**Background**

Neurosurgeons need a surgical microscope that hangs over the patient from a wheeled floor stand, clear of the table. They move it by hand many times in an operation. It must float where it is put, then stand still. An assistant works facing the surgeon. The theatre team follows on a monitor. About 200 stands are needed a year.

The maker builds medical equipment. It machines, fabricates and assembles in house, has an optical bench, and buys castings, forgings, mouldings, extrusions, sheet work, coatings, electronics and optics from outside.

**Goals**

- Carry up to 11.7 kg of accessories on the microscope and stay in balance.
- Bring the objective 1,600 mm out from the stand's turning axis at 1,150 mm above the floor. The stand turns without end.
- Turn the head through 450 degrees, incline it from 20 degrees back to 100 forward, and tilt it 40 degrees to each side.
- Focus from 230 to 420 mm below the objective, with a zoom of 5:1.
- Give surgeon and assistant a view each.
- Keep the field lit if a lamp fails.
- Carry a 23 inch monitor with a VESA 100 mount.

**Constraints**

- Parked, it passes a door 1,000 mm wide and 2,050 mm high.
- Mass: 400 kg at most.
- It doesn't creep or turn on a smooth floor while in use.
- Mains: 120 V, 1,000 W at most. IEC 60601-1 applies.
- Every axis of the arm and head locks when the hand lets go or the power fails. No single electrical fault may free one.
- Gaps beside moving parts: 25 mm for fingers, 120 mm for a foot.
- It is draped for surgery and wiped with disinfectant.

**Design reasoning**

## What hangs from the arm

I take 35 kg at the arm's tip: about 23 kg of microscope and carrier, and 11.7 kg of accessories. At 1,600 mm that is 35 × 9.81 × 1.6 = 549 N m.

Motors could carry it, but the surgeon would then push against gearing, and each brake would have to hold the full moment. A counterweighted arm needs brakes only for what is left out of balance. I choose the counterweight, with no motor on any main axis.

## One weight for two axes

The arm is an upright, 880 mm above its pivot and 420 below, and an arch that reaches 1,075 mm from the elbow. A weight on the arch's own tail, 265 mm behind the elbow, would need 35 × 1,075 / 265 = 142 kg at head height. Instead a rear rod ties that tail to a lever at the upright's lower end, and the weight sits 555 mm out on the lever. The need falls to 35 × 1,075 / 555 = 68 kg, low down, and the lever and its ballast plates supply part of it. Since 555:1,075 is close to 420:880, the same weight nearly balances the upright too.

Two slides take up changes of accessories:

- **On the lever:** about 49 kg moves 93 mm, worth 49 × 93 / 1,075 = 4.2 kg at the head.
- **Inside the upright:** 6.5 kg moves 464 mm, worth 6.5 × 464 / 880 = 3.4 kg.

One load cell on the lever sets both. Heavier sets take steel discs in the weight's hollow. Each disc is 1.5 kg and worth about 0.7 kg at the head. Nine discs need 114 mm of the 116 mm there.

## Where the weight meets the floor

A balanced arm acts at its main pivot in every pose. I put that pivot 145 mm to one side of the swivel and the tower on the other side, so reaching out doesn't shift the load. The swivel turns on two 65 mm taper roller bearings. Mains enters on the tower, so no cable crosses the swivel and it turns without end.

The four castors are rated 200 kg each. With one off the floor, two opposite ones carry nearly everything: about 185 kg each at an estimated 370 kg fully loaded. A pedal straightens a toggle past centre and presses two pads, 310 mm apart, down with 560 N each. At a friction of 0.8 they resist 2 × 560 × 0.8 × 0.155 = 139 N m, against the swivel brake's 80. Below a friction of about 0.46 the stand turns first.

## An arch that stays stiff

The arch is 76.2 × 3 mm 6061 tube. Where it leaves its socket, 941 mm from the load, it sees 35 × 9.81 × 0.941 = 323 N m on 12,150 mm³, or 27 MPa; 6061-T6 yields at about 240. It sags about 3 mm. A 50.8 mm tube of the same wall would sag nearly 11 mm.

The arm, about 185 kg at full load, overhangs the 40 mm main shaft by some 130 mm: 185 × 9.81 × 130 / 6,283 = 38 MPa in C45, which yields at about 275.

## Keeping the head plumb

A head that hung freely would swing. Two parallel linkages carry level from the tower to the tip: a tie inside the upright on 34 mm cranks, then a rod over the arch on 130 mm cranks. The short cranks magnify play. A slack of 0.1 mm gives 0.1 / 34 × 620 = 1.8 mm at the head, so the tie runs on full-complement needle bearings.

## Tilting without swinging aside

A plain pivot 285 mm above the head's centre would swing the head 285 × sin 50° = 218 mm aside. Two 105 mm links carry a yoke, and a rod in the yoke passes their angle to a head arm of the same 105 mm. The head therefore tilts about a point inside itself, 285 mm below the lower link's pivot.

Links, yoke and head leave 11.1 N m on this axis. A gas spring of 395 N and a coil spring of 70 N work on a 24 mm crank: 465 × 0.024 = 11.2 N m.

## What each brake must hold

Permanent-magnet brakes hold without current. Two sizes serve six axes.

| Axis | Needs | Has |
|---|---|---|
| Swivel | no weight on a level floor; 80 N m stops a 45 N push at 1,780 mm | 80 N m |
| Upright | 3.4 kg × 9.81 × 0.88 = 29 N m, and up to 49 from the arch, whose brake bears on the upright: 78 N m | 80 N m |
| Arch | 4.2 kg × 9.81 × 1.075 = 44 N m; 49 estimated at worst | 80 N m |
| Rotation | no weight, axis vertical | 12 N m |
| Side tilt | 11.1 N m if both springs fail, more with off-centre accessories | 12 N m |
| Inclination | 21 kg × 9.81 × 0.051 = 10.5 N m with both slides at the wrong ends | 12 N m |

On the arm and head, small motors move only the balance slides, zoom and focus.

## Seeing and lighting

An f 132 lens moves 52 to 66 mm behind a front lens of f −96. That focuses from about 205 to 475 mm below the objective. The zoom's middle group magnifies from 0.4 to 2.4, which is 6:1. Cubes and mirrors split the light between two facing binoculars and a camera.

Two 300 W xenon lamps stand in the tower. One burns, and a changer brings in the other. The fan's 20 l/s takes away 450 W at a rise of about 19 K.

## Making 200 a year

- **Most hollow load-bearing parts** are sand cast in A356, with drafts of mostly 1 to 3 degrees and 2.5 mm of stock on machined faces. Base frame, lever and trim weight are iron, where mass helps.
- **Large covers** are vacuum formed in 3 mm ABS. 200 a year don't fill injection tools of that size.
- **Plates and cabinets** are laser cut, and folded where needed. Shafts are turned from C45.
- **The fan duct, drip tray, grips and two covers at the head** are sintered from nylon powder.

Bearings, brakes, guides, actuators, lenses, binoculars, lamps, supplies and the monitor are bought.

## Leads through the joints

Light guide and leads climb inside the upright, loop over the elbow, and run through the arch and a 19 mm bore in the rotation shaft. Half of the head's 540 degrees spreads over 1.3 m of loose lead, about 210 degrees a metre. The last loop is at least 590 mm long, so that it reaches round the yoke's foot at full inclination.

A grip button opens the brakes only if both a transistor and a relay, on separate channels, agree. An isolating transformer feeds the lamp supplies and the 24 V supply.

## Building and servicing it

The base, swivel and tower go together first. Upright, lever, arch, rods and tip follow. The head is built and its lenses centred on a bench, then hung, and the counterweight goes on after it. Cabinets, rail, hood and monitor close the job.

A lamp comes out through the front door after one thumb screw and its plug. Discs are changed with the arch down on its lower stop and the upright near plumb. Surplus discs must come out before heavy accessories do: losing 11.7 kg at once leaves 11.7 × 9.81 × 1.075 = 123 N m on an 80 N m brake. Locking pins on arch and upright must therefore hold the arm during every change; their size is to be worked out.

## Check against the brief

- **11.7 kg of accessories:** to be tested. By estimate the arm balances up to 11.8 kg with nine discs, which leaves only 0.1 kg to spare. The larger yoke and brakes that the head needs, named below, will add more than that, so the counterweight must grow by about 1,075 / 555 = 1.9 kg for each kilogram they add. Head balance with the full set is open too.
- **Reach:** met, about 1,780 mm with the objective at 1,150 mm.
- **Endless turning:** met at the swivel, though the mains cord follows the tower round. Plugged in, each turn winds it round the base. The buyer has yet to say whether that will do; if not, mains must cross the swivel by slip rings.
- **Head angles:** 540 degrees, −30 to 120, and ±50 are met one at a time. Combined: missed. The whole inclination is free only from −20 to 0 degrees of side tilt, and the assistant's tube must be folded between 55 and 90 degrees of inclination. A larger yoke must let the head pass with 25 mm to spare; its size, the load it adds to side tilt, and springs to match are to be worked out.
- **Focus and zoom:** met, 205 to 475 mm and 6:1. Image quality is to be tested.
- **Two views, VESA 100:** met by two facing binoculars, except where the assistant's must be folded, and by holes 100 mm apart for a screen of 587 mm, or 23 inches. The monitor arm's strength is to be worked out.
- **Light if a lamp fails:** missed for a moment. The spare is cold, so the field is dark until it has struck; that time is to be tested. The spare must become an LED that lights at once and is let in without a dark gap; its brightness is to be tested.
- **Door:** met, about 860 mm wide and 1,975 mm high when parked.
- **Mass:** to be weighed. The specification states 350 kg, the estimated sum of the pieces; with all accessories and discs it is 370. The changes named here must fit in the 30 kg left. At 400 kg two opposite castors would carry their full 200 kg each, so they are to be checked too.
- **Standing still:** to be tested, above all on wet floors. Where friction is below 0.46, the pads must press harder or stand further apart.
- **Power:** met, 230 × 1.7 + 24 × 12.5 = 691 W before supply losses. With 15% lost in the 24 V supply and again in the transformer, it is 875 W.
- **IEC 60601-1, with stability:** to be tested.
- **Locking, and no single fault:** the second is met by the circuit's layout; the first is missed, as three brakes have too little to spare. Fault tests, and the upright and side tilt brakes at their worst loads, are to follow. Those two and inclination need brakes of 1.5 times their loads, at least 117, 17 and 16 N m, which add mass. The 17 is for the present yoke and rises with the larger one.
- **Fingers:** not yet shown round the tower, with about 25 mm between lever and plinth, nor at the monitor. Both gaps, and those from rail to rear rod and from counterweight to lever cover, are drawn at the limit, so they must grow by their tolerances, which are to be added up. The monitor leans back by up to 13 degrees, and its tilt stops when it stands upright, 25 mm from its post. Leaning 12 degrees forward, it would come within 23 mm of the arm and 2 mm of the post. Missed at the head, where grip, eyepiece or body can close on the yoke in the far corners of tilt and inclination, and between the tilt links, which close to 105 × cos 50° − 56 = 11 mm. The larger yoke must cure that, with links at most 42 mm wide or set further apart.
- **Foot:** met at rest. The arch's upper stop keeps the counterweight about 134 mm above the base, and the 14 mm to spare let the stop's buffer give by about 1 mm. How far it gives when the arch runs into it is to be worked out; if further, the stop must come earlier. With the stop 9 degrees later, the weight would pass at about 55 mm. The price of a large weight carried low is that the head rises 1,075 × (sin 22.5° − sin 13.5°) = 160 mm less.
- **Draping and wiping:** to be tested. Covers overlap but aren't sealed.

The model that follows still lacks six changes: the larger yoke, the heavier counterweight, the three stronger brakes, the LED spare, the locking pins and the wider finger gaps. Each guards the patient or the staff, so all six hold up its release.

design.py (build123d, millimetres) builds the pieces and their assembly, and ends with product, the parts list, where each made piece names the folder of its shop programs. Its other words: bodies: what moves as one, the first standing still; joins: how the copies of a body hold; joints: a tree, each at 0 in the pose drawn; stops: copies that meet at the end of a range; loops: pins that close a linkage; followers: pushed along until they touch; springs: their two ends; cables: drawn only; order: each copy with the way it comes from, and how far; show: about six seconds of the product at work; slack: loose by nature, but captive; pushed: stays until it is moved on; yearly: how many are made in a year; spec: the ratings, loads, sizes and flows of such a product; drives: what moves each axis; tools: tool points with their payload. Part 1 of 8:

FILE: design.py
"""Surgical microscope on a counterweighted overhead stand with six braked axes."""
import math
from functools import cache
from typing import NamedTuple

from build123d import *


# ---------------------------------------------------------------- skeleton
BASE_TURN = 38  # the base's lobes, from x
MAIN_X, MAIN_Z = -145, 1085  # axis 2
UPPER, LOWER = 880, 420  # upright, above and below axis 2
UPRIGHT_ANGLE = 57
REACH, ARCH_ANGLE = 1075, 173.5  # elbow to tip
TAIL, LEVER_ANGLE = 265, -9  # elbow to the rear rod, and the lever below it
WEIGHT_X = 555  # the counterweight on its lever
ARCH_Y = 140
CRANK = 130  # outer levelling cranks
TIE_CRANK, TIE_ANGLE = 34, 9  # inner levelling cranks
DROP, HEAD_TURN = 335, -15  # tip to the lower tilt link
LINK, YOKE_DROP = 105, 285  # both sides of the tilt parallelogram; lower link to the head's centre
YOKE_CRANK = 24
SWING, LIFT, ROTATION, SIDE_TILT, INCLINATION = (-2, 86), (-46, 7), (-270, 270), (-50, 50), (-30, 120)  # the lift is the arch's own slope, whatever the swing; its upper end keeps the weight a foot's 120 above the base
FOLD = (-12, 78)  # lever against upright: a third stop, which keeps the rear rod off the upright
WEIGHT_TRAVEL, SLIDE_TRAVEL, PEDAL_LIFT = (-88, 5), (-18, 18), (0, 31)  # the weight stops 25 short of the lever's cover
ZOOM_TRAVEL, COMPENSATOR_TRAVEL, FOCUS_TRAVEL = (-9, 21), (-0.5, 14.5), (-7, 7)
DRAFT, STOCK = 1.5, 2.5  # on castings
FORMED = 3  # wall of the formed covers
PX, NX, PY, NY, PZ, NZ = (1, 0, 0), (-1, 0, 0), (0, 1, 0), (0, -1, 0), (0, 0, 1), (0, 0, -1)


def polar(r, angle, about=(0, 0)):
    return about[0] + r * math.cos(math.radians(angle)), about[1] + r * math.sin(math.radians(angle))


def link_frame(pivot, angle):
    """A link of the arm: x along it, z along its pivot and equal to the product's y."""
    x, z = polar(1, angle)
    return Plane((pivot[0], 0, pivot[1]), x_dir=(x, 0, z), z_dir=PY).location


MAIN_AT = (MAIN_X, MAIN_Z)
ELBOW_AT, LEVER_AT = polar(UPPER, UPRIGHT_ANGLE, MAIN_AT), polar(-LOWER, UPRIGHT_ANGLE, MAIN_AT)
TIP_AT = polar(REACH, ARCH_ANGLE, ELBOW_AT)
TOWER, BASE = Location(), Rot(0, 0, BASE_TURN)
PEDAL = BASE * Rot(0, 0, -135)
LUG, MAIN_SHAFT = link_frame(MAIN_AT, 180), link_frame(MAIN_AT, TIE_ANGLE)
UPRIGHT, TIE = link_frame(MAIN_AT, UPRIGHT_ANGLE), link_frame(polar(TIE_CRANK, TIE_ANGLE, MAIN_AT), UPRIGHT_ANGLE)
LEVER, ROD = link_frame(LEVER_AT, LEVER_ANGLE), link_frame(polar(TAIL, LEVER_ANGLE, LEVER_AT), UPRIGHT_ANGLE)
WEIGHT = LEVER * Pos(WEIGHT_X, 0, 0)
ARCH, NOSE = link_frame(ELBOW_AT, ARCH_ANGLE), link_frame(TIP_AT, ARCH_ANGLE)
ELBOW, TIP = link_frame(ELBOW_AT, 180), link_frame(TIP_AT, 180)
LEVEL_ROD = link_frame((ELBOW_AT[0], ELBOW_AT[1] + CRANK), ARCH_ANGLE)
CARRIER = Pos(TIP_AT[0], ARCH_Y, TIP_AT[1] - DROP) * Rot(0, 0, HEAD_TURN)  # x toward the surgeon, z up
SIDE = CARRIER * Plane(origin=(0, 0, 0), x_dir=NY, z_dir=NX).location  # x toward the yoke, y up, z aft
HEAD = CARRIER * Pos(0, 0, -YOKE_DROP)
HUB = HEAD * Plane.XZ.location  # x toward the surgeon, y up, z toward the yoke


# ---------------------------------------------------------------- sketches and solids
def belt(*wheels):
    """The outline round circles (x, y, r), anticlockwise; a negative r is a hollow."""
    spans = []
    for a, b in zip(wheels, wheels[1:] + wheels[:1]):
        out = math.degrees(math.atan2(b[1] - a[1], b[0] - a[0]) - math.acos((a[2] - b[2]) / math.dist(a[:2], b[:2])))
        spans.append((polar(a[2], out, a), polar(b[2], out, b), out))
    with BuildSketch() as sketch:
        with BuildLine():
            for wheel, before, after in zip(wheels, spans[-1:] + spans[:-1], spans):
                sweep = (after[2] - before[2]) % 360 - 360 * (wheel[2] < 0)
                ThreePointArc(before[1], polar(wheel[2], before[2] + sweep / 2, wheel), after[0])
                Line(after[0], after[1])
        make_face()
    return sketch.sketch


def rounded(*corners, inset=0):
    """A polygon of corners (x, y, radius), anticlockwise, drawn in by inset."""
    wheels = []
    for a, b, c in zip(corners[-1:] + corners[:-1], corners, corners[1:] + corners[:1]):
        u, v = (Vector(p[0] - b[0], p[1] - b[1]).normalized() for p in (a, c))
        centre = Vector(b[0], b[1]) + (u + v) * (b[2] / abs(u.cross(v).Z))
        wheels.append((centre.X, centre.Y, math.copysign(b[2], v.cross(u).Z) - inset))
    return belt(*wheels)


def slab(x0, x1, y0, y1, r=0, inset=0):
    if r:
        return rounded((x0, y0, r), (x1, y0, r), (x1, y1, r), (x0, y1, r), inset=inset)
    with BuildSketch() as sketch:
        with Locations(((x0 + x1) / 2, (y0 + y1) / 2)):
            Rectangle(x1 - x0, y1 - y0)
    return sketch.sketch


def disc(r, at=(0, 0)):
    with BuildSketch() as sketch:
        with Locations(at[:2]):
            Circle(r)
    return sketch.sketch


def shrunk(wheels, by):
    return belt(*[(x, y, r - by) for x, y, r in wheels])


def arc_slot(r, start, end, width, about=(0, 0)):
    with BuildSketch() as sketch:
        SlotArc(Edge.make_three_point_arc(*[polar(r, a, about) for a in (start, (start + end) / 2, end)]), width)
    return sketch.sketch


def stop_slot(r, start, end, pin, about=(0, 0)):
    """The slot in which a stop pin runs from one angle to the other."""
    slack = math.degrees(0.5 / r)
    return arc_slot(r, start + slack, end - slack, pin + 1, about)


STOP_PIN, BUFFER_D, BUFFER_L = 12, 13, 14  # the arm's stop pins land on polyurethane plugs


def buffer_angles(r, limits):
    past = 2 * math.degrees(math.asin((STOP_PIN + BUFFER_D) / 4 / r))
    return min(limits) - past, max(limits) + past


def buffered_slot(r, limits, about=(0, 0)):
    """A stop pin's slot, with room for a buffer in each end."""
    return arc_slot(r, *buffer_angles(r, limits), BUFFER_D, about)


def buffer_points(r, limits, about=(0, 0)):
    return [polar(r, angle, about) for angle in buffer_angles(r, limits)]


def on_z(z, sketch):
    return Plane.XY.offset(z) * sketch


def on_y(y, sketch):
    """The sketch's x and y lie along x and z."""
    return Plane.XZ.offset(-y) * sketch


def on_x(x, sketch):
    """The sketch's x and y lie along y and z."""
    return Plane.YZ.offset(x) * sketch


def prism(sketch, z0, z1, draft=0, edge=0):
    """The sketch at z0, drawn to z1; it narrows by the draft, and its far edge is rounded."""
    with BuildPart() as part:
        extrude(Plane.XY.offset(z0) * sketch if z1 > z0 else Plane((0, 0, z0), x_dir=PX, z_dir=NZ) * sketch.mirror(Plane.XZ), abs(z1 - z0), dir=PZ if z1 > z0 else NZ, taper=draft)
        if edge:
            fillet(part.edges().group_by(Axis.Z)[-1 if z1 > z0 else 0], edge)
    return part.part


def both_ways(sketch, z0, parting, z1, edge=0, draft=DRAFT):
    """Drafted away from the parting on both sides."""
    with BuildPart() as part:
        add([prism(sketch, parting, z0, draft, edge), prism(sketch, parting, z1, draft, edge)])
    return part.part


def billet(outline, z0, z1, edge=0):
    """A milled outline, with both its rims rounded."""
    with BuildPart() as part:
        extrude(on_z(z0, outline), z1 - z0, dir=PZ)
        if edge:
            rims = part.edges().group_by(Axis.Z)
            fillet(rims[0] + rims[-1], edge)
    return part.part


def finished(blank, cuts, *cores):
    """A casting or billet, less its cores and its machined features."""
    with BuildPart() as part:
        add(blank)
        for core in cores:
            add(core, mode=Mode.SUBTRACT)
        machine(cuts)
    return part.part


def ring(r, inner, at=(0, 0)):
    with BuildSketch() as sketch:
        with Locations(at):
            Circle(r)
            Circle(inner, mode=Mode.SUBTRACT)
    return sketch.sketch


def block(x0, x1, y0, y1, z0, z1, edge=0):
    with BuildPart() as part:
        with Locations(((x0 + x1) / 2, (y0 + y1) / 2, (z0 + z1) / 2)):
            Box(x1 - x0, y1 - y0, z1 - z0)
        if edge:
            fillet(part.edges(), edge)
    return part.part


def turned(outside, inside=()):
    """A revolve through (diameter, z) points that rise in z; inside is the bore."""
    back = list(inside)[::-1] or [(0, outside[-1][1]), (0, outside[0][1])]
    with BuildPart() as part:
        with BuildSketch(Plane.XZ) as section:
            Polygon(*dict.fromkeys((d / 2, z) for d, z in [*outside, *back]), align=None)
        revolve(section.sketch, Axis.Z)
    return part.part


def steps(z, *lands, bore=False, lead=0.5):
    """(diameter, z) points of lands (diameter, end) that start at z, with a lead-in on each free corner."""
    points, way = [], -1 if bore else 1
    for k, (d, end) in enumerate(lands):
        free = [not 0 <= j < len(lands) or (d - lands[j][0]) * way > 2 * lead for j in (k - 1, k + 1)]
        points += [(d - 2 * lead * way, z), (d, z + lead)] if free[0] and lead else [(d, z)]
        points += [(d, end - lead), (d - 2 * lead * way, end)] if free[1] and lead else [(d, end)]
        z = end
    return points


def side_prism(corners, half):
    with BuildPart() as part:
        with BuildSketch(Plane.XZ):
            Polygon(*corners, align=None)
        extrude(amount=half, both=True)
    return part.part


def tube(d, bore, z0, z1):
    return turned([(d, z0), (d, z1)], [(bore, z0), (bore, z1)] if bore else ())


def mouth(at, way):
    """The place of something that goes in at a point along a way; its -z points that way."""
    return Plane(at, x_dir=Vector(way).cross(Vector(PZ if abs(way[2]) < 0.9 else PY)), z_dir=-Vector(way)).location


def level(points, z):
    return [(p[0], p[1], z) for p in points]


def level_y(points, y):
    return [(p[0], y, p[1]) for p in points]


def level_x(points, x):
    return [(x, p[0], p[1]) for p in points]


def circle_of(d, count, start=0, about=(0, 0)):
    return [polar(d / 2, start + 360 * k / count, about) for k in range(count)]


def grid(xs, ys):
    return [(x, y) for x in xs for y in ys]


# ---------------------------------------------------------------- machined features
PITCH = {3: 0.5, 4: 0.7, 5: 0.8, 6: 1, 8: 1.25, 10: 1.5, 12: 1.75}
TAP_DRILL = {3: 2.5, 4: 3.3, 5: 4.2, 6: 5, 8: 6.8, 10: 8.5, 12: 10.2}
CLEAR = {3: 3.4, 4: 4.5, 5: 5.5, 6: 6.6, 8: 9, 10: 11, 12: 13.5}
LEAD_IN = 0.5
PIN_FIT, RING_FIT, KEY_FIT = (0.025, 0.03), 0.02, 0.02  # interference of pins to 10 mm and over; of outer rings; of keys


class Cut(NamedTuple):
    """A machined feature: its mouth, the way into the metal, its diameter and depth, or its outline."""
    kind: str
    at: tuple
    way: tuple
    d: float
    depth: float
    outline: object = None
    pitch: float = None  # of a fine thread


def drilled(points, way, d, depth):
    return [Cut("drill", p, way, d, depth) for p in points]


def tapped(points, way, m, depth, pitch=None):
    return [Cut("tap", p, way, m, depth, pitch=pitch) for p in points]


def reamed(points, way, d, depth):
    return [Cut("ream", p, way, d, depth) for p in points]


def doweled(points, way, d, depth):
    """Reamed under size, for a hardened pin to be pressed in."""
    return reamed(points, way, d - PIN_FIT[d > 10], depth)


def countersunk(points, way, m, depth):
    return [Cut("countersink", p, way, m, depth) for p in points]


def counterbored(points, way, d, depth):
    return [Cut("counterbore", p, way, d, depth) for p in points]


def seat(at, way, d, depth):
    """A bored seat with a lead-in."""
    return [Cut("seat", at, way, d, depth)]


def ring_seat(at, way, bearing, depth=None):
    """N7, for a bearing's outer ring."""
    return seat(at, way, bearing[1] - RING_FIT, depth or bearing[2])


def faced(outline, way, stock=STOCK + 1):
    """Takes off what stands above the outline."""
    return [Cut("face", tuple(outline.faces()[0].center()), way, 0, stock, outline.faces()[0])]


def pocket(outline, way, depth, kind="pocket"):
    return [Cut(kind, tuple(outline.faces()[0].center()), way, 0, depth, outline.faces()[0])]


def window(outline, way, depth):
    return pocket(outline, way, depth, "window")


def keyway(d, key, z):
    """For a key (width, height, length, depth in the shaft) on the shaft's +x side; P9, so that the key is pressed in."""
    half, r = (key[2] - key[0]) / 2, (key[0] - KEY_FIT) / 2
    return pocket(on_x(d / 2, belt((0, z - half, r), (0, z + half, r))), NX, key[3])


def pilot_depth(cut):
    """How deep the drill's full diameter goes under a tap or reamer."""
    return cut.depth + (3 * (cut.pitch or PITCH[cut.d]) if cut.kind == "tap" else 0.6)


def pilot_drill(cut):
    if cut.kind == "tap":
        return round(cut.d - cut.pitch, 1) if cut.pitch else TAP_DRILL[cut.d]
    return round(cut.d - (0.2 if cut.d <= 13 else 0.5), 1)


def cutter(cut):
    if cut.outline:
        return Solid.extrude(cut.outline, Vector(cut.way) * (-cut.depth if cut.kind == "face" else cut.depth))
    d, depth, point = cut.d, cut.depth, 0.3
    if cut.kind in ("tap", "ream"):
        core, end = pilot_drill(cut), pilot_depth(cut)
        shape = [(0, -end - point * core), (core, -end), (core, -depth), (d, -depth), (d, 0)]
    elif cut.kind == "countersink":
        shape = [(CLEAR[d], -depth), (CLEAR[d], (CLEAR[d] - 2.24 * d) / 2), (2.24 * d, 0)]
    elif cut.kind == "flare":
        shape = [(d, -depth), (d + 2 * depth, 0)]
    elif cut.kind == "seat":
        shape = [(d, -depth), (d, -LEAD_IN), (d + 2 * LEAD_IN, 0)]
    else:
        shape = [(0, -depth - point * d * (cut.kind == "drill")), (d, -depth), (d, 0)]
    return mouth(cut.at, cut.way) * turned(shape)


def machine(cuts):
    """Takes the features out of the part that is being built."""
    for kind in dict.fromkeys(c.kind for c in cuts):
        add([cutter(c) for c in cuts if c.kind == kind], mode=Mode.SUBTRACT)


def folded(width, legs, radius, thickness, z0, z1):
    """A sheet U about x = 0: its face on y = 0, its legs toward +y, radius inside."""
    with BuildPart() as part:
        add(prism(slab(-width / 2, width / 2, 0, legs + 50, radius + thickness), z0, z1))
        add(prism(slab(-width / 2, width / 2, 0, legs + 50, radius + thickness, thickness), z0, z1), mode=Mode.SUBTRACT)
        add(block(-width, width, legs, legs + 60, z0, z1), mode=Mode.SUBTRACT)
    return part.part


# ---------------------------------------------------------------- standard parts
B7008, B6005, B6805, B6906, B6201, B608, B32013 = (40, 68, 15), (25, 47, 12), (25, 37, 7), (30, 47, 9), (12, 32, 10), (8, 22, 7), (65, 100, 23)  # bore, outside, width
BIG_KEY, SMALL_KEY = (12, 8, 32, 5), (8, 7, 18, 4)  # DIN 6885 A: width, height, length, depth in the shaft


class Locknut(NamedTuple):
    """A KM nut (DIN 981) and its MB tab washer (DIN 5406)."""
    thread: float
    d: float
    face: float
    width: float
    washer: float  # over its teeth
    thick: float
    teeth: int
    tongue: tuple  # its width, and how far it stands into the bore


KM13, KM8 = Locknut(65, 85, 75, 12, 92, 1.5, 17, (8, 2.5)), Locknut(40, 58, 49, 9, 62, 1.25, 13, (6, 2.5))
KM6, KM5 = Locknut(30, 45, 38, 7, 49, 1.25, 13, (5, 2.5)), Locknut(25, 38, 32, 7, 42, 1.25, 13, (5, 2))
NUT_SLOT, TOOTH_SLOPE = (6, 2.5), 25  # a slot's width and depth; the teeth's cone


class Brake(NamedTuple):
    d: float
    length: float
    bore: float
    hub: float
    nose: float  # of the hub, where it meets the bearing's inner ring
    pcd: float
    screw: int
    count: int
    key: tuple


BIG_BRAKE = Brake(150, 50, 40, 56, 48, 134, 6, 6, BIG_KEY)  # 80 N m, axes 1 to 3
SMALL_BRAKE = Brake(76, 30, 25, 40, 28.5, 66, 4, 3, SMALL_KEY)  # 12 N m, axes 5 and 6
TURN_BRAKE_SIZE = SMALL_BRAKE._replace(bore=30, hub=44, nose=35)  # axis 4, whose shaft is hollow


def brake_holes(brake, start=0, about=(0, 0)):
    return circle_of(brake.pcd, brake.count, start, about)


def hex_socket(across, top, depth):
    with BuildSketch(Plane.XY.offset(top)) as socket:
        RegularPolygon(across / 2, 6, major_radius=False)
    extrude(socket.sketch, -depth, mode=Mode.SUBTRACT)


@cache
def make_cap_screw(m, length):
    head, key = {3: (5.5, 2.5), 4: (7, 3), 5: (8.5, 4), 6: (10, 5), 8: (13, 6), 10: (16, 8), 12: (18, 10)}[m]
    with BuildPart() as part:
        add(turned([(m, -length), (m, 0), (head, 0), (head, 0.9 * m), (0.9 * head, m)]))
        hex_socket(key, m, 0.55 * m)
    return part.part


@cache
def make_button_screw(m, length):
    head, key = {3: (5.7, 2), 4: (7.6, 2.5), 5: (9.5, 3), 6: (10.5, 4)}[m]
    with BuildPart() as part:
        add(turned([(m, -length), (m, 0), (head, 0), (head, 0.08 * m), (0.85 * head, 0.3 * m), (0.5 * head, 0.55 * m)]))
        hex_socket(key, 0.55 * m, 0.35 * m)
    return part.part


@cache
def make_flat_screw(m, length):
    with BuildPart() as part:
        add(turned([(m, -length), (m, -0.62 * m), (2.24 * m, 0)]))
        hex_socket(0.62 * m, 0, 0.38 * m)
    return part.part


@cache
def make_set_screw(m, length):
    with BuildPart() as part:
        add(tube(m, 0, -length, 0))
        hex_socket(m / 2, 0, m / 2)
    return part.part


@cache
def make_dog_screw():
    with BuildPart() as part:
        add(turned(steps(-10, (4, -7), (6, 0), lead=0)))
        hex_socket(3, 0, 3)
    return part.part


@cache
def make_pull_dowel(d, length, m):
    """Tapped at its top; it stands on z = 0."""
    with BuildPart() as part:
        add(tube(d, 0, 0, length))
        add(tube(m, 0, length - 2 * m, length), mode=Mode.SUBTRACT)
    return part.part


SHOULDER = {8: (13, 5.5, 6, 11, 4), 12: (18, 9, 10, 16, 6), 16: (24, 11, 12, 18, 8)}  # head, its height, thread, its length, key


@cache
def make_shoulder_screw(d, length, play=0):
    """The shoulder stands on z = 0; play is what its f9 tolerance leaves in a reamed eye."""
    head, high, m, thread, key = SHOULDER[d]
    with BuildPart() as part:
        add(turned(steps(-thread, (m, 0), (d - play, length), (head, length + high), lead=0)))
        hex_socket(key, length + high, 0.6 * high)
    return part.part


PIN_SUNK = {8: 4.5, 12: 14}  # how far a rod pin's shoulder stands in its link


def pin_seat(at, way, d):
    """The shoulder carries shear and bending in a bored seat; the thread under it only clamps."""
    _, _, m, length, _ = SHOULDER[d]
    return [*seat(at, way, d, PIN_SUNK[d] + 0.5), *tapped([at], way, m, PIN_SUNK[d] + length + 2 * PITCH[m])]


@cache
def make_standoff(m, length):
    """Male and female; the hexagon stands on z = 0."""
    with BuildPart() as part:
        with BuildSketch():
            RegularPolygon({3: 5.5, 4: 7, 5: 8}[m] / 2, 6, major_radius=False)
        extrude(amount=length)
        add(tube(m, 0, -2 * m, 0))
        add(tube(m, 0, length - min(length - 1, 3 * m), length), mode=Mode.SUBTRACT)
    return part.part


@cache
def make_nut(m):
    across, high = {3: (5.5, 2.4), 4: (7, 3.2), 5: (8, 4.7), 6: (10, 5.2), 12: (18, 6)}[m]  # M12 is a thin nut
    with BuildPart() as part:
        with BuildSketch():
            RegularPolygon(across / 2, 6, major_radius=False)
            Circle(m / 2, mode=Mode.SUBTRACT)
        extrude(amount=high)
    return part.part


@cache
def make_clinch_nut():
    with BuildPart() as part:
        add(turned(steps(-0.9, (5.4, 0), (7.9, 2), lead=0), [(4, -0.9), (4, 2)]))
    return part.part


@cache
def make_ring(d, bore, length):
    """Washers, sleeves, bushes, pins and lenses; they stand on z = 0."""
    with BuildPart() as part:
        add(tube(d, bore, 0, length))
    return part.part


@cache
def make_disc_spring(d, bore, fitted):
    with BuildPart() as part:
        add(turned([(d, 0), (d, 0.8 * fitted), (bore, fitted)], [(d - 2, 0), (bore, 0.2 * fitted)]))
    return part.part


def race(size):
    return size[0] + 0.32 * (size[1] - size[0])


def make_inner_ring(size):
    return make_ring(race(size), size[0], size[2])


def make_outer_ring(size):
    return make_ring(size[1], race(size) + 0.6, size[2])


@cache
def make_taper_cup():
    with BuildPart() as part:
        add(turned([(B32013[1], 0), (B32013[1], 17.5)], [(87, 0), (96.6, 17.5)]))
    return part.part


@cache
def make_taper_cone():
    with BuildPart() as part:
        add(turned([(75, 0), (75, 2), (88, 2), (96.5, 17.5), (94, 20), (80, 20), (80, B32013[2])], [(B32013[0], 0), (B32013[0], B32013[2])]))
    return part.part


@cache
def make_locknut(nut):
    with BuildPart() as part:
        add(turned([(nut.face, 0), (nut.d, 0.3 * nut.width), (nut.d, nut.width)], [(nut.thread, 0), (nut.thread, nut.width)]))
        with PolarLocations(nut.d / 2, 4):
            Box(2 * NUT_SLOT[1], NUT_SLOT[0], 2 * nut.width, mode=Mode.SUBTRACT)
    return part.part


@cache
def make_tab_washer(nut):
    """Its tongue lies in the shaft's groove on +x, and the tooth on that side is bent into the nut's slot."""
    t, (wide, deep) = nut.thick, nut.tongue
    rise, tab = (nut.washer - nut.face) / 2 * math.tan(math.radians(TOOTH_SLOPE)), nut.d / 2 - NUT_SLOT[1] + 0.1
    with BuildPart() as part:
        add(turned([(nut.face, 0), (nut.washer, rise), (nut.washer, rise + t), (nut.face, t)], [(nut.thread + 0.1, 0), (nut.thread + 0.1, t)]))
        with PolarLocations(nut.face / 2 + 0.5, nut.teeth, 180 / nut.teeth):
            Box(10, math.pi * nut.face / nut.teeth - 4, 20, align=(Align.MIN, Align.CENTER, Align.CENTER), mode=Mode.SUBTRACT)
        add(block(tab + t, nut.washer, -5, 5, 0, 10), mode=Mode.SUBTRACT)
        add([block(tab, tab + t, -2, 2, t, nut.width / 2 + t), block(nut.thread / 2 - deep, nut.thread / 2 + 1, -wide / 2, wide / 2, 0, t)])
    return part.part


def tab_groove(nut, start, end):
    """For a tab washer's tongue, on the shaft's +x side, from the washer's seat out through the thread's end."""
    r = nut.tongue[0] / 2 + 0.1
    return pocket(on_x(nut.thread / 2, belt((0, start, r), (0, end, r))), NX, nut.tongue[1] + 0.2)


CIRCLIP_SHAFT, CIRCLIP_GROOVE, CIRCLIP_SLOT, CIRCLIP_T = 28, 26.6, 1.6, 1.5  # DIN 471


def make_circlip():
    r, back, lug, gap, wide = CIRCLIP_GROOVE / 2, 3.2, 4.7, 4.2, 4
    with BuildPart() as part:
        with BuildSketch():
            add([disc(r + 0.8 * back, (0, 0.2 * back)), slab(-gap / 2 - wide, gap / 2 + wide, -r - lug, 0)])
            Circle(r + lug, mode=Mode.INTERSECT)
            add([disc(r), slab(-gap / 2, gap / 2, -r - lug, 0)], mode=Mode.SUBTRACT)
            with Locations((0, 2.5 - r - lug)), GridLocations(gap + wide, 0, 2, 1):
                Circle(1, mode=Mode.SUBTRACT)  # for the pliers
        extrude(amount=CIRCLIP_T)
    return part.part


@cache
def make_key(key):
    with BuildPart() as part:
        with BuildSketch():
            SlotOverall(key[2], key[0])
        extrude(amount=key[1])
    return part.part


def key_place(d, key, z):
    return Plane((d / 2 - key[3], 0, z), x_dir=PZ, z_dir=PX).location


@cache
def make_brake_body(brake):
    """Magnet, coil and armature; the face that bolts on lies on z = 0."""
    low, high, bore, room = 0.16 * brake.length, 0.32 * brake.length, brake.hub + 4, 0.73 * brake.d
    with BuildPart() as part:
        add(turned(steps(0, (brake.d, brake.length), lead=1), steps(0, (bore, low), (room, high), (bore, brake.length), lead=0)))
        with Locations(*level(brake_holes(brake), brake.length)):
            Hole(CLEAR[brake.screw] / 2)
    return part.part


@cache
def make_brake_rotor(brake):
    with BuildPart() as part:
        add([tube(brake.nose, brake.bore, 0, 1), tube(brake.hub, brake.bore, 1, brake.length)])
        add(tube(0.7 * brake.d, brake.bore, 0.16 * brake.length, 0.32 * brake.length))
        add(block(0, brake.bore / 2 + brake.key[1] - brake.key[3] + 0.05, -brake.key[0] / 2, brake.key[0] / 2, 0, brake.length), mode=Mode.SUBTRACT)
    return part.part


# ---------------------------------------------------------------- base
LOBE_X, LOBE_R, CASTOR_X = 350, 112, 345
CASTOR_H, WHEEL_D, WHEEL_W, CASTOR_TRAIL = 165, 130, 32, 35
CASTOR_HOLES = grid((-40, 40), (-30, 30))
FRAME_PARTING, FRAME_TOP, FRAME_BELLY, SPINDLE_Z = 168, 188, 130, 190
SPINDLE_SCREWS = circle_of(108, 8, 22.5)
BASE_RIM, BASE_TIER, BASE_TOP, BASE_COLLAR = 25, 178, 211, 238
BASE_POSTS = circle_of(280, 4)
# The frame carries the shell: a foot on a lobe stands on four rubber buffers, and a knock on a bumper goes through a rubber horseshoe into the lobe's end
LOBE_BUFFERS, LOBE_BUFFER, HORSESHOE_Z, HORSESHOE_T = grid((250, 360), (-36, 36)), (30, BASE_TOP - FORMED - FRAME_TOP), 174.5, 10
LOBES = [Rot(0, 0, 90 * k) for k in range(4)]
PEDAL_PIVOT, CAM_PLATE, BLADE_Z, BLADE = (110, 135), 15.88, 61, 9.53
PEDAL_BAR, BRACKET_Y, BRACKET_Z = 44.45, (-35.4, -10), (115, 165)
# A disc spring's friction keeps the pedal up. The cam's hub is spot-faced to size, so that the spring's room doesn't follow the rolled plate
PEDAL_SHOULDER, PEDAL_WASHER, CAM_HUB, CAM_SPOT = 20, 3, 15.1, 35
CAM_Y = BRACKET_Y[1] + PEDAL_WASHER + CAM_HUB
BRACKET_SCREWS, BLADE_SCREWS = grid((96, 124), (sum(BRACKET_Y) / 2,)), grid((188, 222), (0,))
# The pedal straightens a toggle and takes it 3 degrees past centre, where its tail meets the frame. Two pads 310 apart then press with 560 N each,
# and hold 140 N m against turning, more than axis 1's brake
TOGGLE_CRANK, TOGGLE_LINK, TOGGLE_PAST, TAIL_PAD = 52, 32, 3, (48, 126)
PLUNGERS, PLUNGER_D, GUIDE_FOOT, BRAKE_BAR_D, PAD_H = grid(PEDAL_PIVOT[:1], (-155, 155)), 20, 85, 20, 21  # a pad is 25 high when free
BUMPER_R, BUMPER_LEGS, BUMPER_Z, BUMPER_SCREW = LOBE_R + 0.1, 110, (20, 34, 85), (-45, 42)


def toggle_pin(lift=0):
    return polar(TOGGLE_CRANK, lift - 90 - TOGGLE_PAST, PEDAL_PIVOT)


def bar_height(lift=0):
    x, z = toggle_pin(lift)
    return z - math.sqrt(TOGGLE_LINK ** 2 - (x - PEDAL_PIVOT[0]) ** 2)


PLUNGER_LIFT = bar_height(PEDAL_LIFT[1]) - bar_height()
TO_PEDAL = BASE.inverse() * PEDAL


def cross(end, r, hollow):
    """Four lobes of radius r, with hollows between them."""
    wheels = []
    for k in range(4):
        wheels += [(*polar(end, 90 * k), r), (*polar((r + hollow) * math.sqrt(2), 90 * k + 45), -hollow)]
    return wheels


def in_base(place, points):
    return [tuple((place * Pos(p)).position) for p in points]


def bracket_pad(margin):
    return slab(PEDAL_PIVOT[0] - PEDAL_BAR / 2 - margin, PEDAL_PIVOT[0] + PEDAL_BAR / 2 + margin, BRACKET_Y[0] - margin, BRACKET_Y[1] + margin, 3)


@cache
def base_frame_blank():
    with BuildPart() as part:
        add(prism(belt(*cross(CASTOR_X, 72, 45)), FRAME_PARTING, FRAME_TOP, DRAFT, 5))
        add(prism(belt(*cross(150, 32, 50)), FRAME_PARTING, FRAME_BELLY, 3, 8))
        add(prism(disc(70), FRAME_TOP, SPINDLE_Z + STOCK, 5))
        for lobe in LOBES:
            add(lobe * prism(slab(CASTOR_X - 52, CASTOR_X + 52, -44, 44, 12), FRAME_PARTING, CASTOR_H - STOCK, 5))
        add(TO_PEDAL * both_ways(bracket_pad(0.8), BRACKET_Z[1] - STOCK, FRAME_PARTING, FRAME_TOP - 1, draft=3))
        add(TO_PEDAL * prism(disc(13, (TAIL_PAD[0], 0)), FRAME_BELLY + 8, TAIL_PAD[1] - STOCK, 5))
        add([TO_PEDAL * prism(disc(22, at), FRAME_PARTING, GUIDE_FOOT - STOCK, 2) for at in PLUNGERS])
    return part.part


BASE_FRAME_CUTS = [
    *faced(on_z(SPINDLE_Z, disc(71)), NZ),
    *[c for lobe in LOBES for c in faced(lobe * on_z(CASTOR_H, slab(CASTOR_X - 53, CASTOR_X + 53, -45, 45)), PZ)],
    *[c for z, outline in ((BRACKET_Z[1], bracket_pad(1.5)), (TAIL_PAD[1], disc(14, (TAIL_PAD[0], 0))), *[(GUIDE_FOOT, disc(22, at)) for at in PLUNGERS]) for c in faced(TO_PEDAL * on_z(z, outline), PZ)],
    *counterbored([(0, 0, SPINDLE_Z)], NZ, 50, 6),
]
BASE_CLAMPS = drilled(level(circle_of(486, 4), FRAME_TOP), NZ, CLEAR[6], 22)  # hold it down for machining
BASE_FRAME_HOLES = [
    *tapped(level(SPINDLE_SCREWS, SPINDLE_Z), NZ, 12, 24),
    *tapped(level(BASE_POSTS, FRAME_TOP), NZ, 5, 12), *[c for lobe in LOBES for c in tapped(in_base(lobe, level(LOBE_BUFFERS, FRAME_TOP)), NZ, 8, 12)],
    *[c for lobe in LOBES for c in tapped(in_base(lobe * Pos(CASTOR_X, 0, 0), level(CASTOR_HOLES, CASTOR_H)), PZ, 8, 26)],
    *tapped(in_base(TO_PEDAL, level(BRACKET_SCREWS, BRACKET_Z[1])), PZ, 8, 20), *reamed(in_base(TO_PEDAL, level(PLUNGERS, GUIDE_FOOT)), PZ, PLUNGER_D, 80),
]


def make_base_frame():
    with BuildPart() as part:
        add(base_frame_blank())
        machine(BASE_FRAME_CUTS + BASE_FRAME_HOLES + BASE_CLAMPS)
    return part.part


@cache
def make_lobe_buffer():
    with BuildPart() as part:
        add(turned(steps(-10, (8, 0), LOBE_BUFFER, lead=0)))
    return part.part


def horseshoe_outline():
    """Between the frame's lobe and the shell's step."""
    return (belt((LOBE_X, 0, 78.3), (0, 0, 78.3)) - belt((CASTOR_X, 0, 71.7), (0, 0, 71.7))) & slab(270, 500, -100, 100)


@cache
def make_horseshoe():
    return flat_piece(horseshoe_outline(), HORSESHOE_T)


def base_cover_form(inset=0, below=0):
    with BuildPart() as part:
        add(prism(shrunk(cross(LOBE_X, LOBE_R, 35), inset - below * math.tan(math.radians(2))), BASE_RIM - below, BASE_TIER - inset, 2, 20 - inset))
        add(prism(shrunk(cross(LOBE_X, LOBE_R, 35), 29 + inset), BASE_TIER - 8, BASE_TOP - inset, 10, 18 - inset))
        add(prism(disc(104 - inset), BASE_TOP - 8, BASE_COLLAR - inset, 10, 11 - inset))
        if not inset:
            for z, r in ((BASE_TIER, 4.3), (BASE_TOP, 3.5)):
                fillet(part.faces().filter_by_position(Axis.Z, z - 0.1, z + 0.1).filter_by(Plane.XY)[0].inner_wires()[0].edges(), r)
    return part.part


BASE_COVER_CUTS = [*window(on_z(BASE_COLLAR + 1, disc(85)), NZ, 6), *drilled(level(BASE_POSTS, BASE_TOP), NZ, CLEAR[5], 5)]
PEDAL_NOTCH = faced(TO_PEDAL * on_z(119, slab(150, 215, -30, 30)), PZ, 95)
BUMPER_HOLES = [c for lobe in LOBES for side in (1, -1) for c in drilled(in_base(lobe, [(LOBE_X + BUMPER_SCREW[0], side * LOBE_R, BUMPER_SCREW[1])]), in_base(lobe, [(0, -side, 0)])[0], CLEAR[4], 6)]


def make_base_cover():
    with BuildPart() as part:
        add(base_cover_form())
        add(base_cover_form(FORMED, 5), mode=Mode.SUBTRACT)
        machine(BASE_COVER_CUTS + PEDAL_NOTCH + BUMPER_HOLES)
    return part.part


@cache
def make_bumper():
    """Wraps a lobe's end and pushes cables aside; about the lobe's centre."""
    low, heel, high = BUMPER_Z
    with BuildPart() as part:
        add(prism(belt((0, 0, BUMPER_R + FORMED), (-200, 0, BUMPER_R + FORMED)), low, high))
        add(prism(belt((0, 0, BUMPER_R), (-200, 0, BUMPER_R)), low, high), mode=Mode.SUBTRACT)
        with BuildSketch(Plane.XZ):
            Polygon((-BUMPER_LEGS, low), (200, low), (200, high), (0, high), (-BUMPER_LEGS, heel), align=None)
        extrude(amount=200, both=True, mode=Mode.INTERSECT)
        machine(drilled(level_y([BUMPER_SCREW], -130), PY, CLEAR[4], 260))
    return part.part


@cache
def make_castor_plate():
    with BuildPart() as part:
        add(prism(slab(-50, 50, -42.5, 42.5, 10), -3, 0))
        add(tube(64, 0, -9, -3))
        with Locations(*CASTOR_HOLES):
            Hole(CLEAR[8] / 2)
    return part.part


@cache
def make_castor_fork():
    axle = WHEEL_D / 2 - CASTOR_H
    with BuildPart() as part:
        add(tube(64, 0, -18, -9))
        extrude(on_y(0, belt((-CASTOR_TRAIL, axle, 13), (16, -24, 8), (-20, -24, 8))), WHEEL_W / 2 + 6, both=True)
        add(block(-80, 80, -WHEEL_W / 2 - 3, WHEEL_W / 2 + 3, -200, -20), mode=Mode.SUBTRACT)
        add(Pos(-CASTOR_TRAIL, 0, axle) * Rot(90, 0, 0) * tube(10, 0, -WHEEL_W / 2 - 6, WHEEL_W / 2 + 6))
    return part.part


@cache
def make_castor_wheel():
    half = WHEEL_W / 2
    with BuildPart() as part:
        add(turned([(24, -half - 2.9), (24, -half), (WHEEL_D - 8, -half), (WHEEL_D, 6 - half), (WHEEL_D, half - 6), (WHEEL_D - 8, half), (24, half), (24, half + 2.9)], [(10.1, -half - 2.9), (10.1, half + 2.9)]))
    return part.part


PEDAL_BRACKET_HOLES = [*tapped(level_y([PEDAL_PIVOT], BRACKET_Y[1]), NY, 12, 29), *drilled(level(BRACKET_SCREWS, BRACKET_Z[0]), PZ, CLEAR[8], BRACKET_Z[1] - BRACKET_Z[0] + 2)]


def make_pedal_bracket():
    return finished(block(PEDAL_PIVOT[0] - PEDAL_BAR / 2, PEDAL_PIVOT[0] + PEDAL_BAR / 2, *BRACKET_Y, *BRACKET_Z), PEDAL_BRACKET_HOLES)


PLUNGER_HEAD = 36
PLUNGER = steps(PAD_H, (PLUNGER_HEAD, round(GUIDE_FOOT - PLUNGER_LIFT, 1)), (PLUNGER_D - 0.07, 145))  # its head stops the pedal's rise
PLUNGER_HOLES = [
    *tapped([(0, 0, PAD_H)], PZ, 8, 14), *reamed([(0, PLUNGER_HEAD / 2, bar_height())], NY, BRAKE_BAR_D, PLUNGER_HEAD + 1),
    *tapped([(PLUNGER_HEAD / 2, 0, bar_height())], NX, 6, 11),
]


@cache
def make_plunger():
    return finished(turned(PLUNGER), PLUNGER_HOLES)


def brake_cam_outline():
    """The pedal's lever: tail, crank, and a rib that runs on under the tread."""
    x, z = toggle_pin()
    return rounded((38, TAIL_PAD[1], 3), (38, 108, 6), (88, 96, 12), (x - 12, z - 15, 10), (124, z - 15, 5), (126, 36, 12), (230, 36, 40), (340, 48, 5), (340, BLADE_Z, 2),
                   (152, BLADE_Z, 5), (128, 155, 18), (92, 155, 16), (72, TAIL_PAD[1], 10))


BRAKE_CAM_HOLES = [
    *reamed(level([PEDAL_PIVOT], CAM_PLATE), NZ, 16, CAM_PLATE + 2), *tapped(level([toggle_pin()], 0), PZ, 10, CAM_PLATE + 3),
    *tapped([(x, BLADE_Z, CAM_Y - y) for x, y in BLADE_SCREWS], NY, 5, 8),
]
BRAKE_CAM_CUTS = counterbored(level([PEDAL_PIVOT], CAM_PLATE), NZ, CAM_SPOT, CAM_PLATE - CAM_HUB)


def make_brake_cam():
    return flat_piece(brake_cam_outline(), CAM_PLATE, BRAKE_CAM_HOLES + BRAKE_CAM_CUTS)


TOGGLE_PLATE, TOGGLE_SHOULDER = 12.7, 16  # with a shim under the screw's head, the thickest rolled plate still turns freely
TOGGLE_HOLES = [*reamed([(0, 0, TOGGLE_PLATE)], NZ, BRAKE_BAR_D, TOGGLE_PLATE + 2), *reamed([(TOGGLE_LINK, 0, TOGGLE_PLATE)], NZ, 12, TOGGLE_PLATE + 2)]


def toggle_outline():
    return belt((0, 0, 17), (TOGGLE_LINK, 0, 13))


def make_toggle():
    return flat_piece(toggle_outline(), TOGGLE_PLATE, TOGGLE_HOLES)


def pedal_outline():
    return rounded((158, -22, 5), (250, -22, 25), (290, -66, 20), (385, -66, 12), (385, 66, 12), (290, 66, 20), (250, 22, 25), (158, 22, 5))


PEDAL_HOLES = drilled(level(BLADE_SCREWS, BLADE), NZ, CLEAR[5], BLADE + 1)


def make_pedal():
    with BuildPart() as part:
        extrude(pedal_outline(), BLADE)
        machine(PEDAL_HOLES)
    return part.part


@cache
def make_floor_pad():
    with BuildPart() as part:
        add(turned([(27, 0), (30, 2), (30, PAD_H), (8, PAD_H), (8, PAD_H + 12)]))
    return part.part


# Axis 1: two taper roller bearings back to back, a locknut, and on top the brake, its rotor between a shoulder and a second nut
SWIVEL_LOW, SWIVEL_HIGH, SWIVEL_TOP = 222, 277, 318
SPINDLE_FLANGE = SPINDLE_Z + 16
SPINDLE_NUT = SWIVEL_HIGH + B32013[2]
ROTOR_NUT = SWIVEL_TOP + BIG_BRAKE.length
SPINDLE = steps(SPINDLE_Z - 5, (49.95, SPINDLE_Z), (132, SPINDLE_FLANGE), (78, SWIVEL_LOW), (B32013[0], SPINDLE_NUT + 14), (50, SWIVEL_TOP), (BIG_BRAKE.bore, ROTOR_NUT + 11))
SPINDLE_KEY = SWIVEL_TOP + 27
SPINDLE_CUTS = [
    *keyway(BIG_BRAKE.bore, BIG_KEY, SPINDLE_KEY), *drilled(level(SPINDLE_SCREWS, SPINDLE_Z), PZ, CLEAR[12], 16),
    *tab_groove(KM13, SPINDLE_NUT, SPINDLE_NUT + 14), *tab_groove(KM8, ROTOR_NUT, SPINDLE[-1][1]),
]


def make_spindle():
    with BuildPart() as part:
        add(turned(SPINDLE))
        machine(SPINDLE_CUTS)
    return part.part


# ---------------------------------------------------------------- tower
FOOT_PARTING, FOOT_DECK, FOOT_TOP = 276, 287, 290
COLUMN_BOX, COLUMN_WALL = (90, 250, -226, -76), 6
COLUMN_SCREWS = grid((COLUMN_BOX[0] + 12, COLUMN_BOX[1] - 12), (COLUMN_BOX[2] + 12, COLUMN_BOX[3] - 12))
LUG_R = 82
COLUMN_TOP = MAIN_Z - LUG_R
PLINTH = ((62, -334, 32), (474, -334, 32), (474, 79, 28), (130, 79, 200), (10, 96, 150), (-112, 96, 85), (-112, -75, 70), (62, -175, 30))  # its back stays a finger's 25 from the lever
PLINTH_RIM, PLINTH_TOP = 248, 392
PLINTH_POSTS = [(100, -262), (438, -92), (290, -68)]
SHEET, CORNER, SEAM_Y = 1.21, 20, -97  # the cabinets' sheet, its inside radius, and where front and back meet
LOWER_BOX, UPPER_BOX = (74, 460, -322, -52), (55, 472, -335, -42)
DECK, MID_Z, HOOD_RIM, RAIL_Z = 9.53, 790, 1033, 1055
STUB_FLAT = 6  # the rail's stubs lie on the top deck, on flats so far under their middle
TOP_Z = RAIL_Z - STUB_FLAT - DECK
POST = 19.05
LOWER_POSTS = grid((105, 429), (LOWER_BOX[2] + SHEET + POST / 2, LOWER_BOX[3] - SHEET - POST / 2))
UPPER_POSTS = grid((138, 400), (UPPER_BOX[2] + SHEET + POST / 2, UPPER_BOX[3] - SHEET - POST / 2))
LOWER_ROWS, UPPER_ROWS = (520, 726), (825, 1005)  # heights of the cabinets' screws
CABLE_WAY = (190, 300, -304, -264)
TRANSFORMER_AT, TRANSFORMER_H = (348, -190), 88
LIMITER_AT, LIMITER_SIZE, LIMITER_EARS = (165, -254), (64, 40, 32), grid((-38, 38), (-14, 14))
LAMP_ZS, LAMP_SUPPLY_ZS, SUPPLY_X, SUPPLY_Z = (508, 640), (495, 685), 166, 902
LAMP_SUPPLY_EARS, SUPPLY_EARS = grid((-45, 45), (-82, 82)), grid((-48, 48), (-75, 75))
TRAY_YS, TRAY_ROWS = (18, 108), (34, 14)  # a lamp tray's screws, from its front and its floor: into the column, and for the changer
DUCT_SCREWS, PLENUM_SCREWS = ((306, -90), (406, -107)), grid((-88,), (440, 720))
COLUMN_X, COLUMN_Y = (COLUMN_BOX[0] + COLUMN_BOX[1]) / 2, (COLUMN_BOX[2] + COLUMN_BOX[3]) / 2
CAMERA_UNIT_AT, CAMERA_UNIT_EARS = (380, -183), grid((-60, 40), (-98, 98))
BOARD_AT, BOARD_SIZE, BOARD_RISE = (375, -217), (160, 140), 10
BOARD_HOLES = ((-75, -65), (75, -65), (-75, 35), (75, 65))
SOCKETS = {
    **{name: (-72, y) for name, y in (("harness", -38), ("brake 4", -13), ("brake 2", 0), ("brake 3", 13))},
    **{name: (x, -62) for name, x in (("brake 1", -58), ("supply", -42), ("fan", -26), ("lamp 1", -16), ("lamp 2", -6), ("door", 4), ("changer", 17), ("buttons", 31), ("panel", 45))},
    **{name: (x, 62) for name, x in (("weight motor", -10), ("encoder", 6), ("load cell", 24), ("camera", 42), ("monitor", 56))},
    "foot 1": (72, 10), "foot 2": (72, 26), "balance": (-32, 34),
}
RAIL_D, RAIL_WALL, RAIL_GAP, RAIL_FRONT, RAIL_BACK = 31.75, 3.2, 75, 115, 46  # its centre from the tower's side, front and back, where it stays 25 from the rear rod
HOOD_KNEE, HOOD_TOP, HOOD_CROWN = 1070, 1272, (64, 395, -222, -86)
MONITOR_ROOT, MONITOR_LEAD, FOOT_SOCKETS = (312, 1187), (372, 1130), grid((350, 385), (1099,))


def around(centre, offsets):
    return [(centre[0] + u, centre[1] + v) for u, v in offsets]


@cache
def foot_blank():
    deck = rounded((84, -324, 12), (450, -324, 12), (450, -50, 12), (170, -50, 30), (45, 58, 20), (-35, -62, 20), (84, -135, 20))
    with BuildPart() as part:
        add(both_ways(disc(80), SWIVEL_LOW - STOCK, FOOT_PARTING, SWIVEL_TOP + STOCK))
        add(both_ways(deck, 265, FOOT_PARTING, FOOT_DECK, draft=3))
        add(prism(belt((15, -12, 46), (COLUMN_X, COLUMN_Y, 72)), FOOT_PARTING, 246, 8))
        add(prism(slab(COLUMN_BOX[0] - 3, COLUMN_BOX[1] + 3, COLUMN_BOX[2] - 3, COLUMN_BOX[3] + 1, 6), FOOT_DECK, FOOT_TOP + STOCK, 5))
        for x, y in LOWER_POSTS:
            add(prism(slab(x - 11, x + 11, y - 11, y + 11, 4), FOOT_DECK, FOOT_TOP + STOCK, 5))
    return part.part


def foot_core():
    return tube(90, 0, SWIVEL_LOW - 35, SWIVEL_TOP + 35)

FOOT_CUTS = [
    *faced(on_z(SWIVEL_TOP, disc(81)), NZ), *ring_seat((0, 0, SWIVEL_TOP), NZ, B32013, SWIVEL_TOP - SWIVEL_HIGH),
    *faced(on_z(SWIVEL_LOW, disc(81)), PZ), *ring_seat((0, 0, SWIVEL_LOW), PZ, B32013),
    *faced(on_z(FOOT_TOP, slab(COLUMN_BOX[0] - 4, COLUMN_BOX[1] + 4, COLUMN_BOX[2] - 4, COLUMN_BOX[3] + 2)), NZ),
    *[c for x, y in LOWER_POSTS for c in faced(on_z(FOOT_TOP, slab(x - 12, x + 12, y - 12, y + 12)), NZ)],
    *tapped(level(brake_holes(BIG_BRAKE), SWIVEL_TOP), NZ, 6, 13),
    *drilled(level(COLUMN_SCREWS, FOOT_TOP), NZ, CLEAR[10], 26), *counterbored(level(COLUMN_SCREWS, 245), PZ, 20, 22),
    *drilled(level(LOWER_POSTS, FOOT_TOP), NZ, CLEAR[6], 26), *counterbored(level(LOWER_POSTS, 245), PZ, 12, 22),
    *tapped(level([TRANSFORMER_AT], FOOT_DECK), NZ, 8, 25), *tapped(level(PLINTH_POSTS, FOOT_DECK), NZ, 5, 12), *tapped(level([*DUCT_SCREWS, *around(LIMITER_AT, LIMITER_EARS)], FOOT_DECK), NZ, 4, 10),
]


EARTH_AT = (190, -295)  # this hole later takes the earth bolt
FOOT_CLAMPS = drilled(level([EARTH_AT, (365, -280), (365, -100)], FOOT_DECK), NZ, CLEAR[6], 23)  # hold it down for machining


def make_foot():
    return finished(foot_blank(), FOOT_CUTS + FOOT_CLAMPS, foot_core())


def column_room():
    x0, x1, y0, y1 = COLUMN_BOX
    a, b = COLUMN_WALL, 24
    return [(x0 + b, y0 + a), (x1 - b, y0 + a), (x1 - b, y0 + b), (x1 - a, y0 + b), (x1 - a, y1 - b), (x1 - b, y1 - b), (x1 - b, y1 - a), (x0 + b, y1 - a), (x0 + b, y1 - b), (x0 + a, y1 - b), (x0 + a, y0 + b), (x0 + b, y0 + b)]


TRAY_SCREWS = grid([COLUMN_BOX[2] + y for y in TRAY_YS], [z + TRAY_ROWS[0] for z in LAMP_ZS])
SUPPLY_SCREWS = [p for z in LAMP_SUPPLY_ZS for p in around((COLUMN_X, z), LAMP_SUPPLY_EARS)] + around((SUPPLY_X, SUPPLY_Z), SUPPLY_EARS)
COLUMN_HOLES = [
    *tapped(level(COLUMN_SCREWS, FOOT_TOP), PZ, 10, 27), *tapped(level(COLUMN_SCREWS, COLUMN_TOP), NZ, 10, 27),
    *tapped(level_x(TRAY_SCREWS + PLENUM_SCREWS, COLUMN_BOX[1]), NX, 4, 10), *tapped(level_y(SUPPLY_SCREWS, COLUMN_BOX[2]), PY, 4, 8),
]


def make_column():
    with BuildPart() as part:  # an extrusion with solid corners
        with BuildSketch(Plane.XY.offset(FOOT_TOP)):
            add(slab(*COLUMN_BOX))
            Polygon(*column_room(), align=None, mode=Mode.SUBTRACT)
        extrude(amount=COLUMN_TOP - FOOT_TOP)
        machine(COLUMN_HOLES)
    return part.part


def in_lug(x, z):
    return MAIN_X - x, z - MAIN_Z


LUG_Z, LUG_FACE, LUG_FLANGE, LUG_PAD = (-172, -136, -100), -6, 18, -98
LUG_WHEELS = ((0, 0, LUG_R - 2), (-260, 150, 26), (*in_lug(*MONITOR_ROOT), 38), (-375, -60, 20))
SHAFT_SCREWS = circle_of(76, 6, 30)
LUG_SHAFT_SCREWS = circle_of(76, 6, 210 - TIE_ANGLE)
LUG_CAP_SCREWS = circle_of(124, 3, 90)
LUG_SCREWS = [(MAIN_X - x, y) for x, y in COLUMN_SCREWS]
ROOT_SCREWS, LUG_LEG = ((-14, 0), (14, 0)), (-315, 108)


@cache
def lug_blank():
    with BuildPart() as part:
        add(both_ways(belt(*LUG_WHEELS), *LUG_Z, edge=10))
        add([prism(disc(LUG_R), LUG_Z[1], LUG_Z[0], DRAFT, 10), prism(disc(LUG_R), LUG_Z[1], LUG_FACE + STOCK, 1)])
        add(prism(disc(27, in_lug(*MONITOR_ROOT)), LUG_Z[2] - 4, LUG_PAD + STOCK, 3))
        add(prism(disc(10, LUG_LEG), LUG_Z[0] + 2, COLUMN_BOX[2], 2))  # a leg to stand on for machining
        add(both_ways(slab(MAIN_X - COLUMN_BOX[1] - 1, MAIN_X - COLUMN_BOX[0] + 1, -LUG_R - 3, LUG_FLANGE + 3 - LUG_R, 3), COLUMN_BOX[2], LUG_Z[1], COLUMN_BOX[3], draft=1))  # its foot on the column
    return part.part


@cache
def lug_core():
    with BuildPart() as part:
        add(both_ways(belt((0, 0, 68), (-260, 150, 16), (*in_lug(*MONITOR_ROOT), 29), (-365, -44, 14)), LUG_Z[0] + 9, LUG_Z[1], LUG_Z[2] - 9, 6))
        add(prism(disc(32, in_lug(*MONITOR_ROOT)), LUG_PAD - 29, LUG_PAD), mode=Mode.SUBTRACT)
        add([prism(disc(71), LUG_Z[1], LUG_Z[0] + 9, 1, 6), prism(disc(71), LUG_Z[1], LUG_FACE - 22, 1, 4)])
        add([prism(disc(55), LUG_Z[0] + 12, LUG_Z[0] - 30, 2), prism(slab(-360, -260, -15, 75, 15), LUG_Z[0] + 12, LUG_Z[0] - 30, 2)])
    return part.part


LUG_CUTS = [
    *faced(on_z(LUG_FACE, disc(LUG_R)), NZ), *seat((0, 0, LUG_FACE), NZ, 40, 6), *tapped(level(LUG_SHAFT_SCREWS, LUG_FACE), NZ, 8, 25),
    *pocket(on_z(LUG_FACE, arc_slot(61, -80, 55, 12)), NZ, 24),  # the cables swing in it with the upright
    *faced(on_z(LUG_PAD, disc(28, in_lug(*MONITOR_ROOT))), NZ),
    *faced(on_y(-LUG_R, slab(MAIN_X - COLUMN_BOX[1] - 2, MAIN_X - COLUMN_BOX[0] + 2, COLUMN_BOX[2] - 1, COLUMN_BOX[3] + 1)), PY),
    *drilled(level_y(LUG_SCREWS, -LUG_R), PY, CLEAR[10], LUG_FLANGE + 4), *counterbored(level_y(LUG_SCREWS, LUG_FLANGE + 3 - LUG_R), NY, 18, 3),
]
LUG_HOLES = [*tapped(level(around(in_lug(*MONITOR_ROOT), ROOT_SCREWS), LUG_PAD), NZ, 8, 22), *tapped(level(LUG_CAP_SCREWS, LUG_Z[0]), PZ, 3, 11)]


LUG_CLAMPS = drilled(level([(-240, 95), (-240, -35), (-385, 10)], LUG_Z[2]), NZ, CLEAR[6], LUG_Z[2] - LUG_Z[0])  # hold it down for machining


def make_lug():
    return finished(lug_blank(), LUG_CUTS + LUG_HOLES + LUG_CLAMPS, lug_core())


PLATE = 3.04  # flat covers
LUG_CAP_R = 68
LUG_CAP_HOLES = countersunk(level(LUG_CAP_SCREWS, 0), PZ, 3, PLATE)


def flat_piece(outline, thickness, cuts=(), openings=()):
    with BuildPart() as part:
        extrude(outline, thickness, dir=PZ)
        for opening in openings:
            extrude(opening, thickness, dir=PZ, mode=Mode.SUBTRACT)
        machine(cuts)
    return part.part


def make_lug_cap():
    return flat_piece(disc(LUG_CAP_R), PLATE, LUG_CAP_HOLES)


def post_holes(length, rows):
    return [*tapped([(0, 0, 0)], PZ, 6, 16), *tapped([(0, 0, length)], NZ, 6, 16), *tapped([(0, -POST / 2, z) for z in rows], PY, 4, 11)]


LOWER_POST = (MID_Z - FOOT_TOP, [z - FOOT_TOP for z in LOWER_ROWS])
UPPER_POST = (TOP_Z - MID_Z - DECK, [z - MID_Z - DECK for z in UPPER_ROWS])


UPPER_POST_CUTS = faced(on_y(2.5 - POST / 2, slab(-11, 11, UPPER_POST[0] - 10, UPPER_POST[0] + 1)), PY)  # clears the hood's rim


def post(length, rows, cuts=()):
    with BuildPart() as part:
        Box(POST, POST, length, align=(Align.CENTER, Align.CENTER, Align.MIN))
        machine([*cuts, *post_holes(length, rows)])
    return part.part


@cache
def make_lower_post():
    return post(*LOWER_POST)


@cache
def make_upper_post():
    return post(*UPPER_POST, UPPER_POST_CUTS)
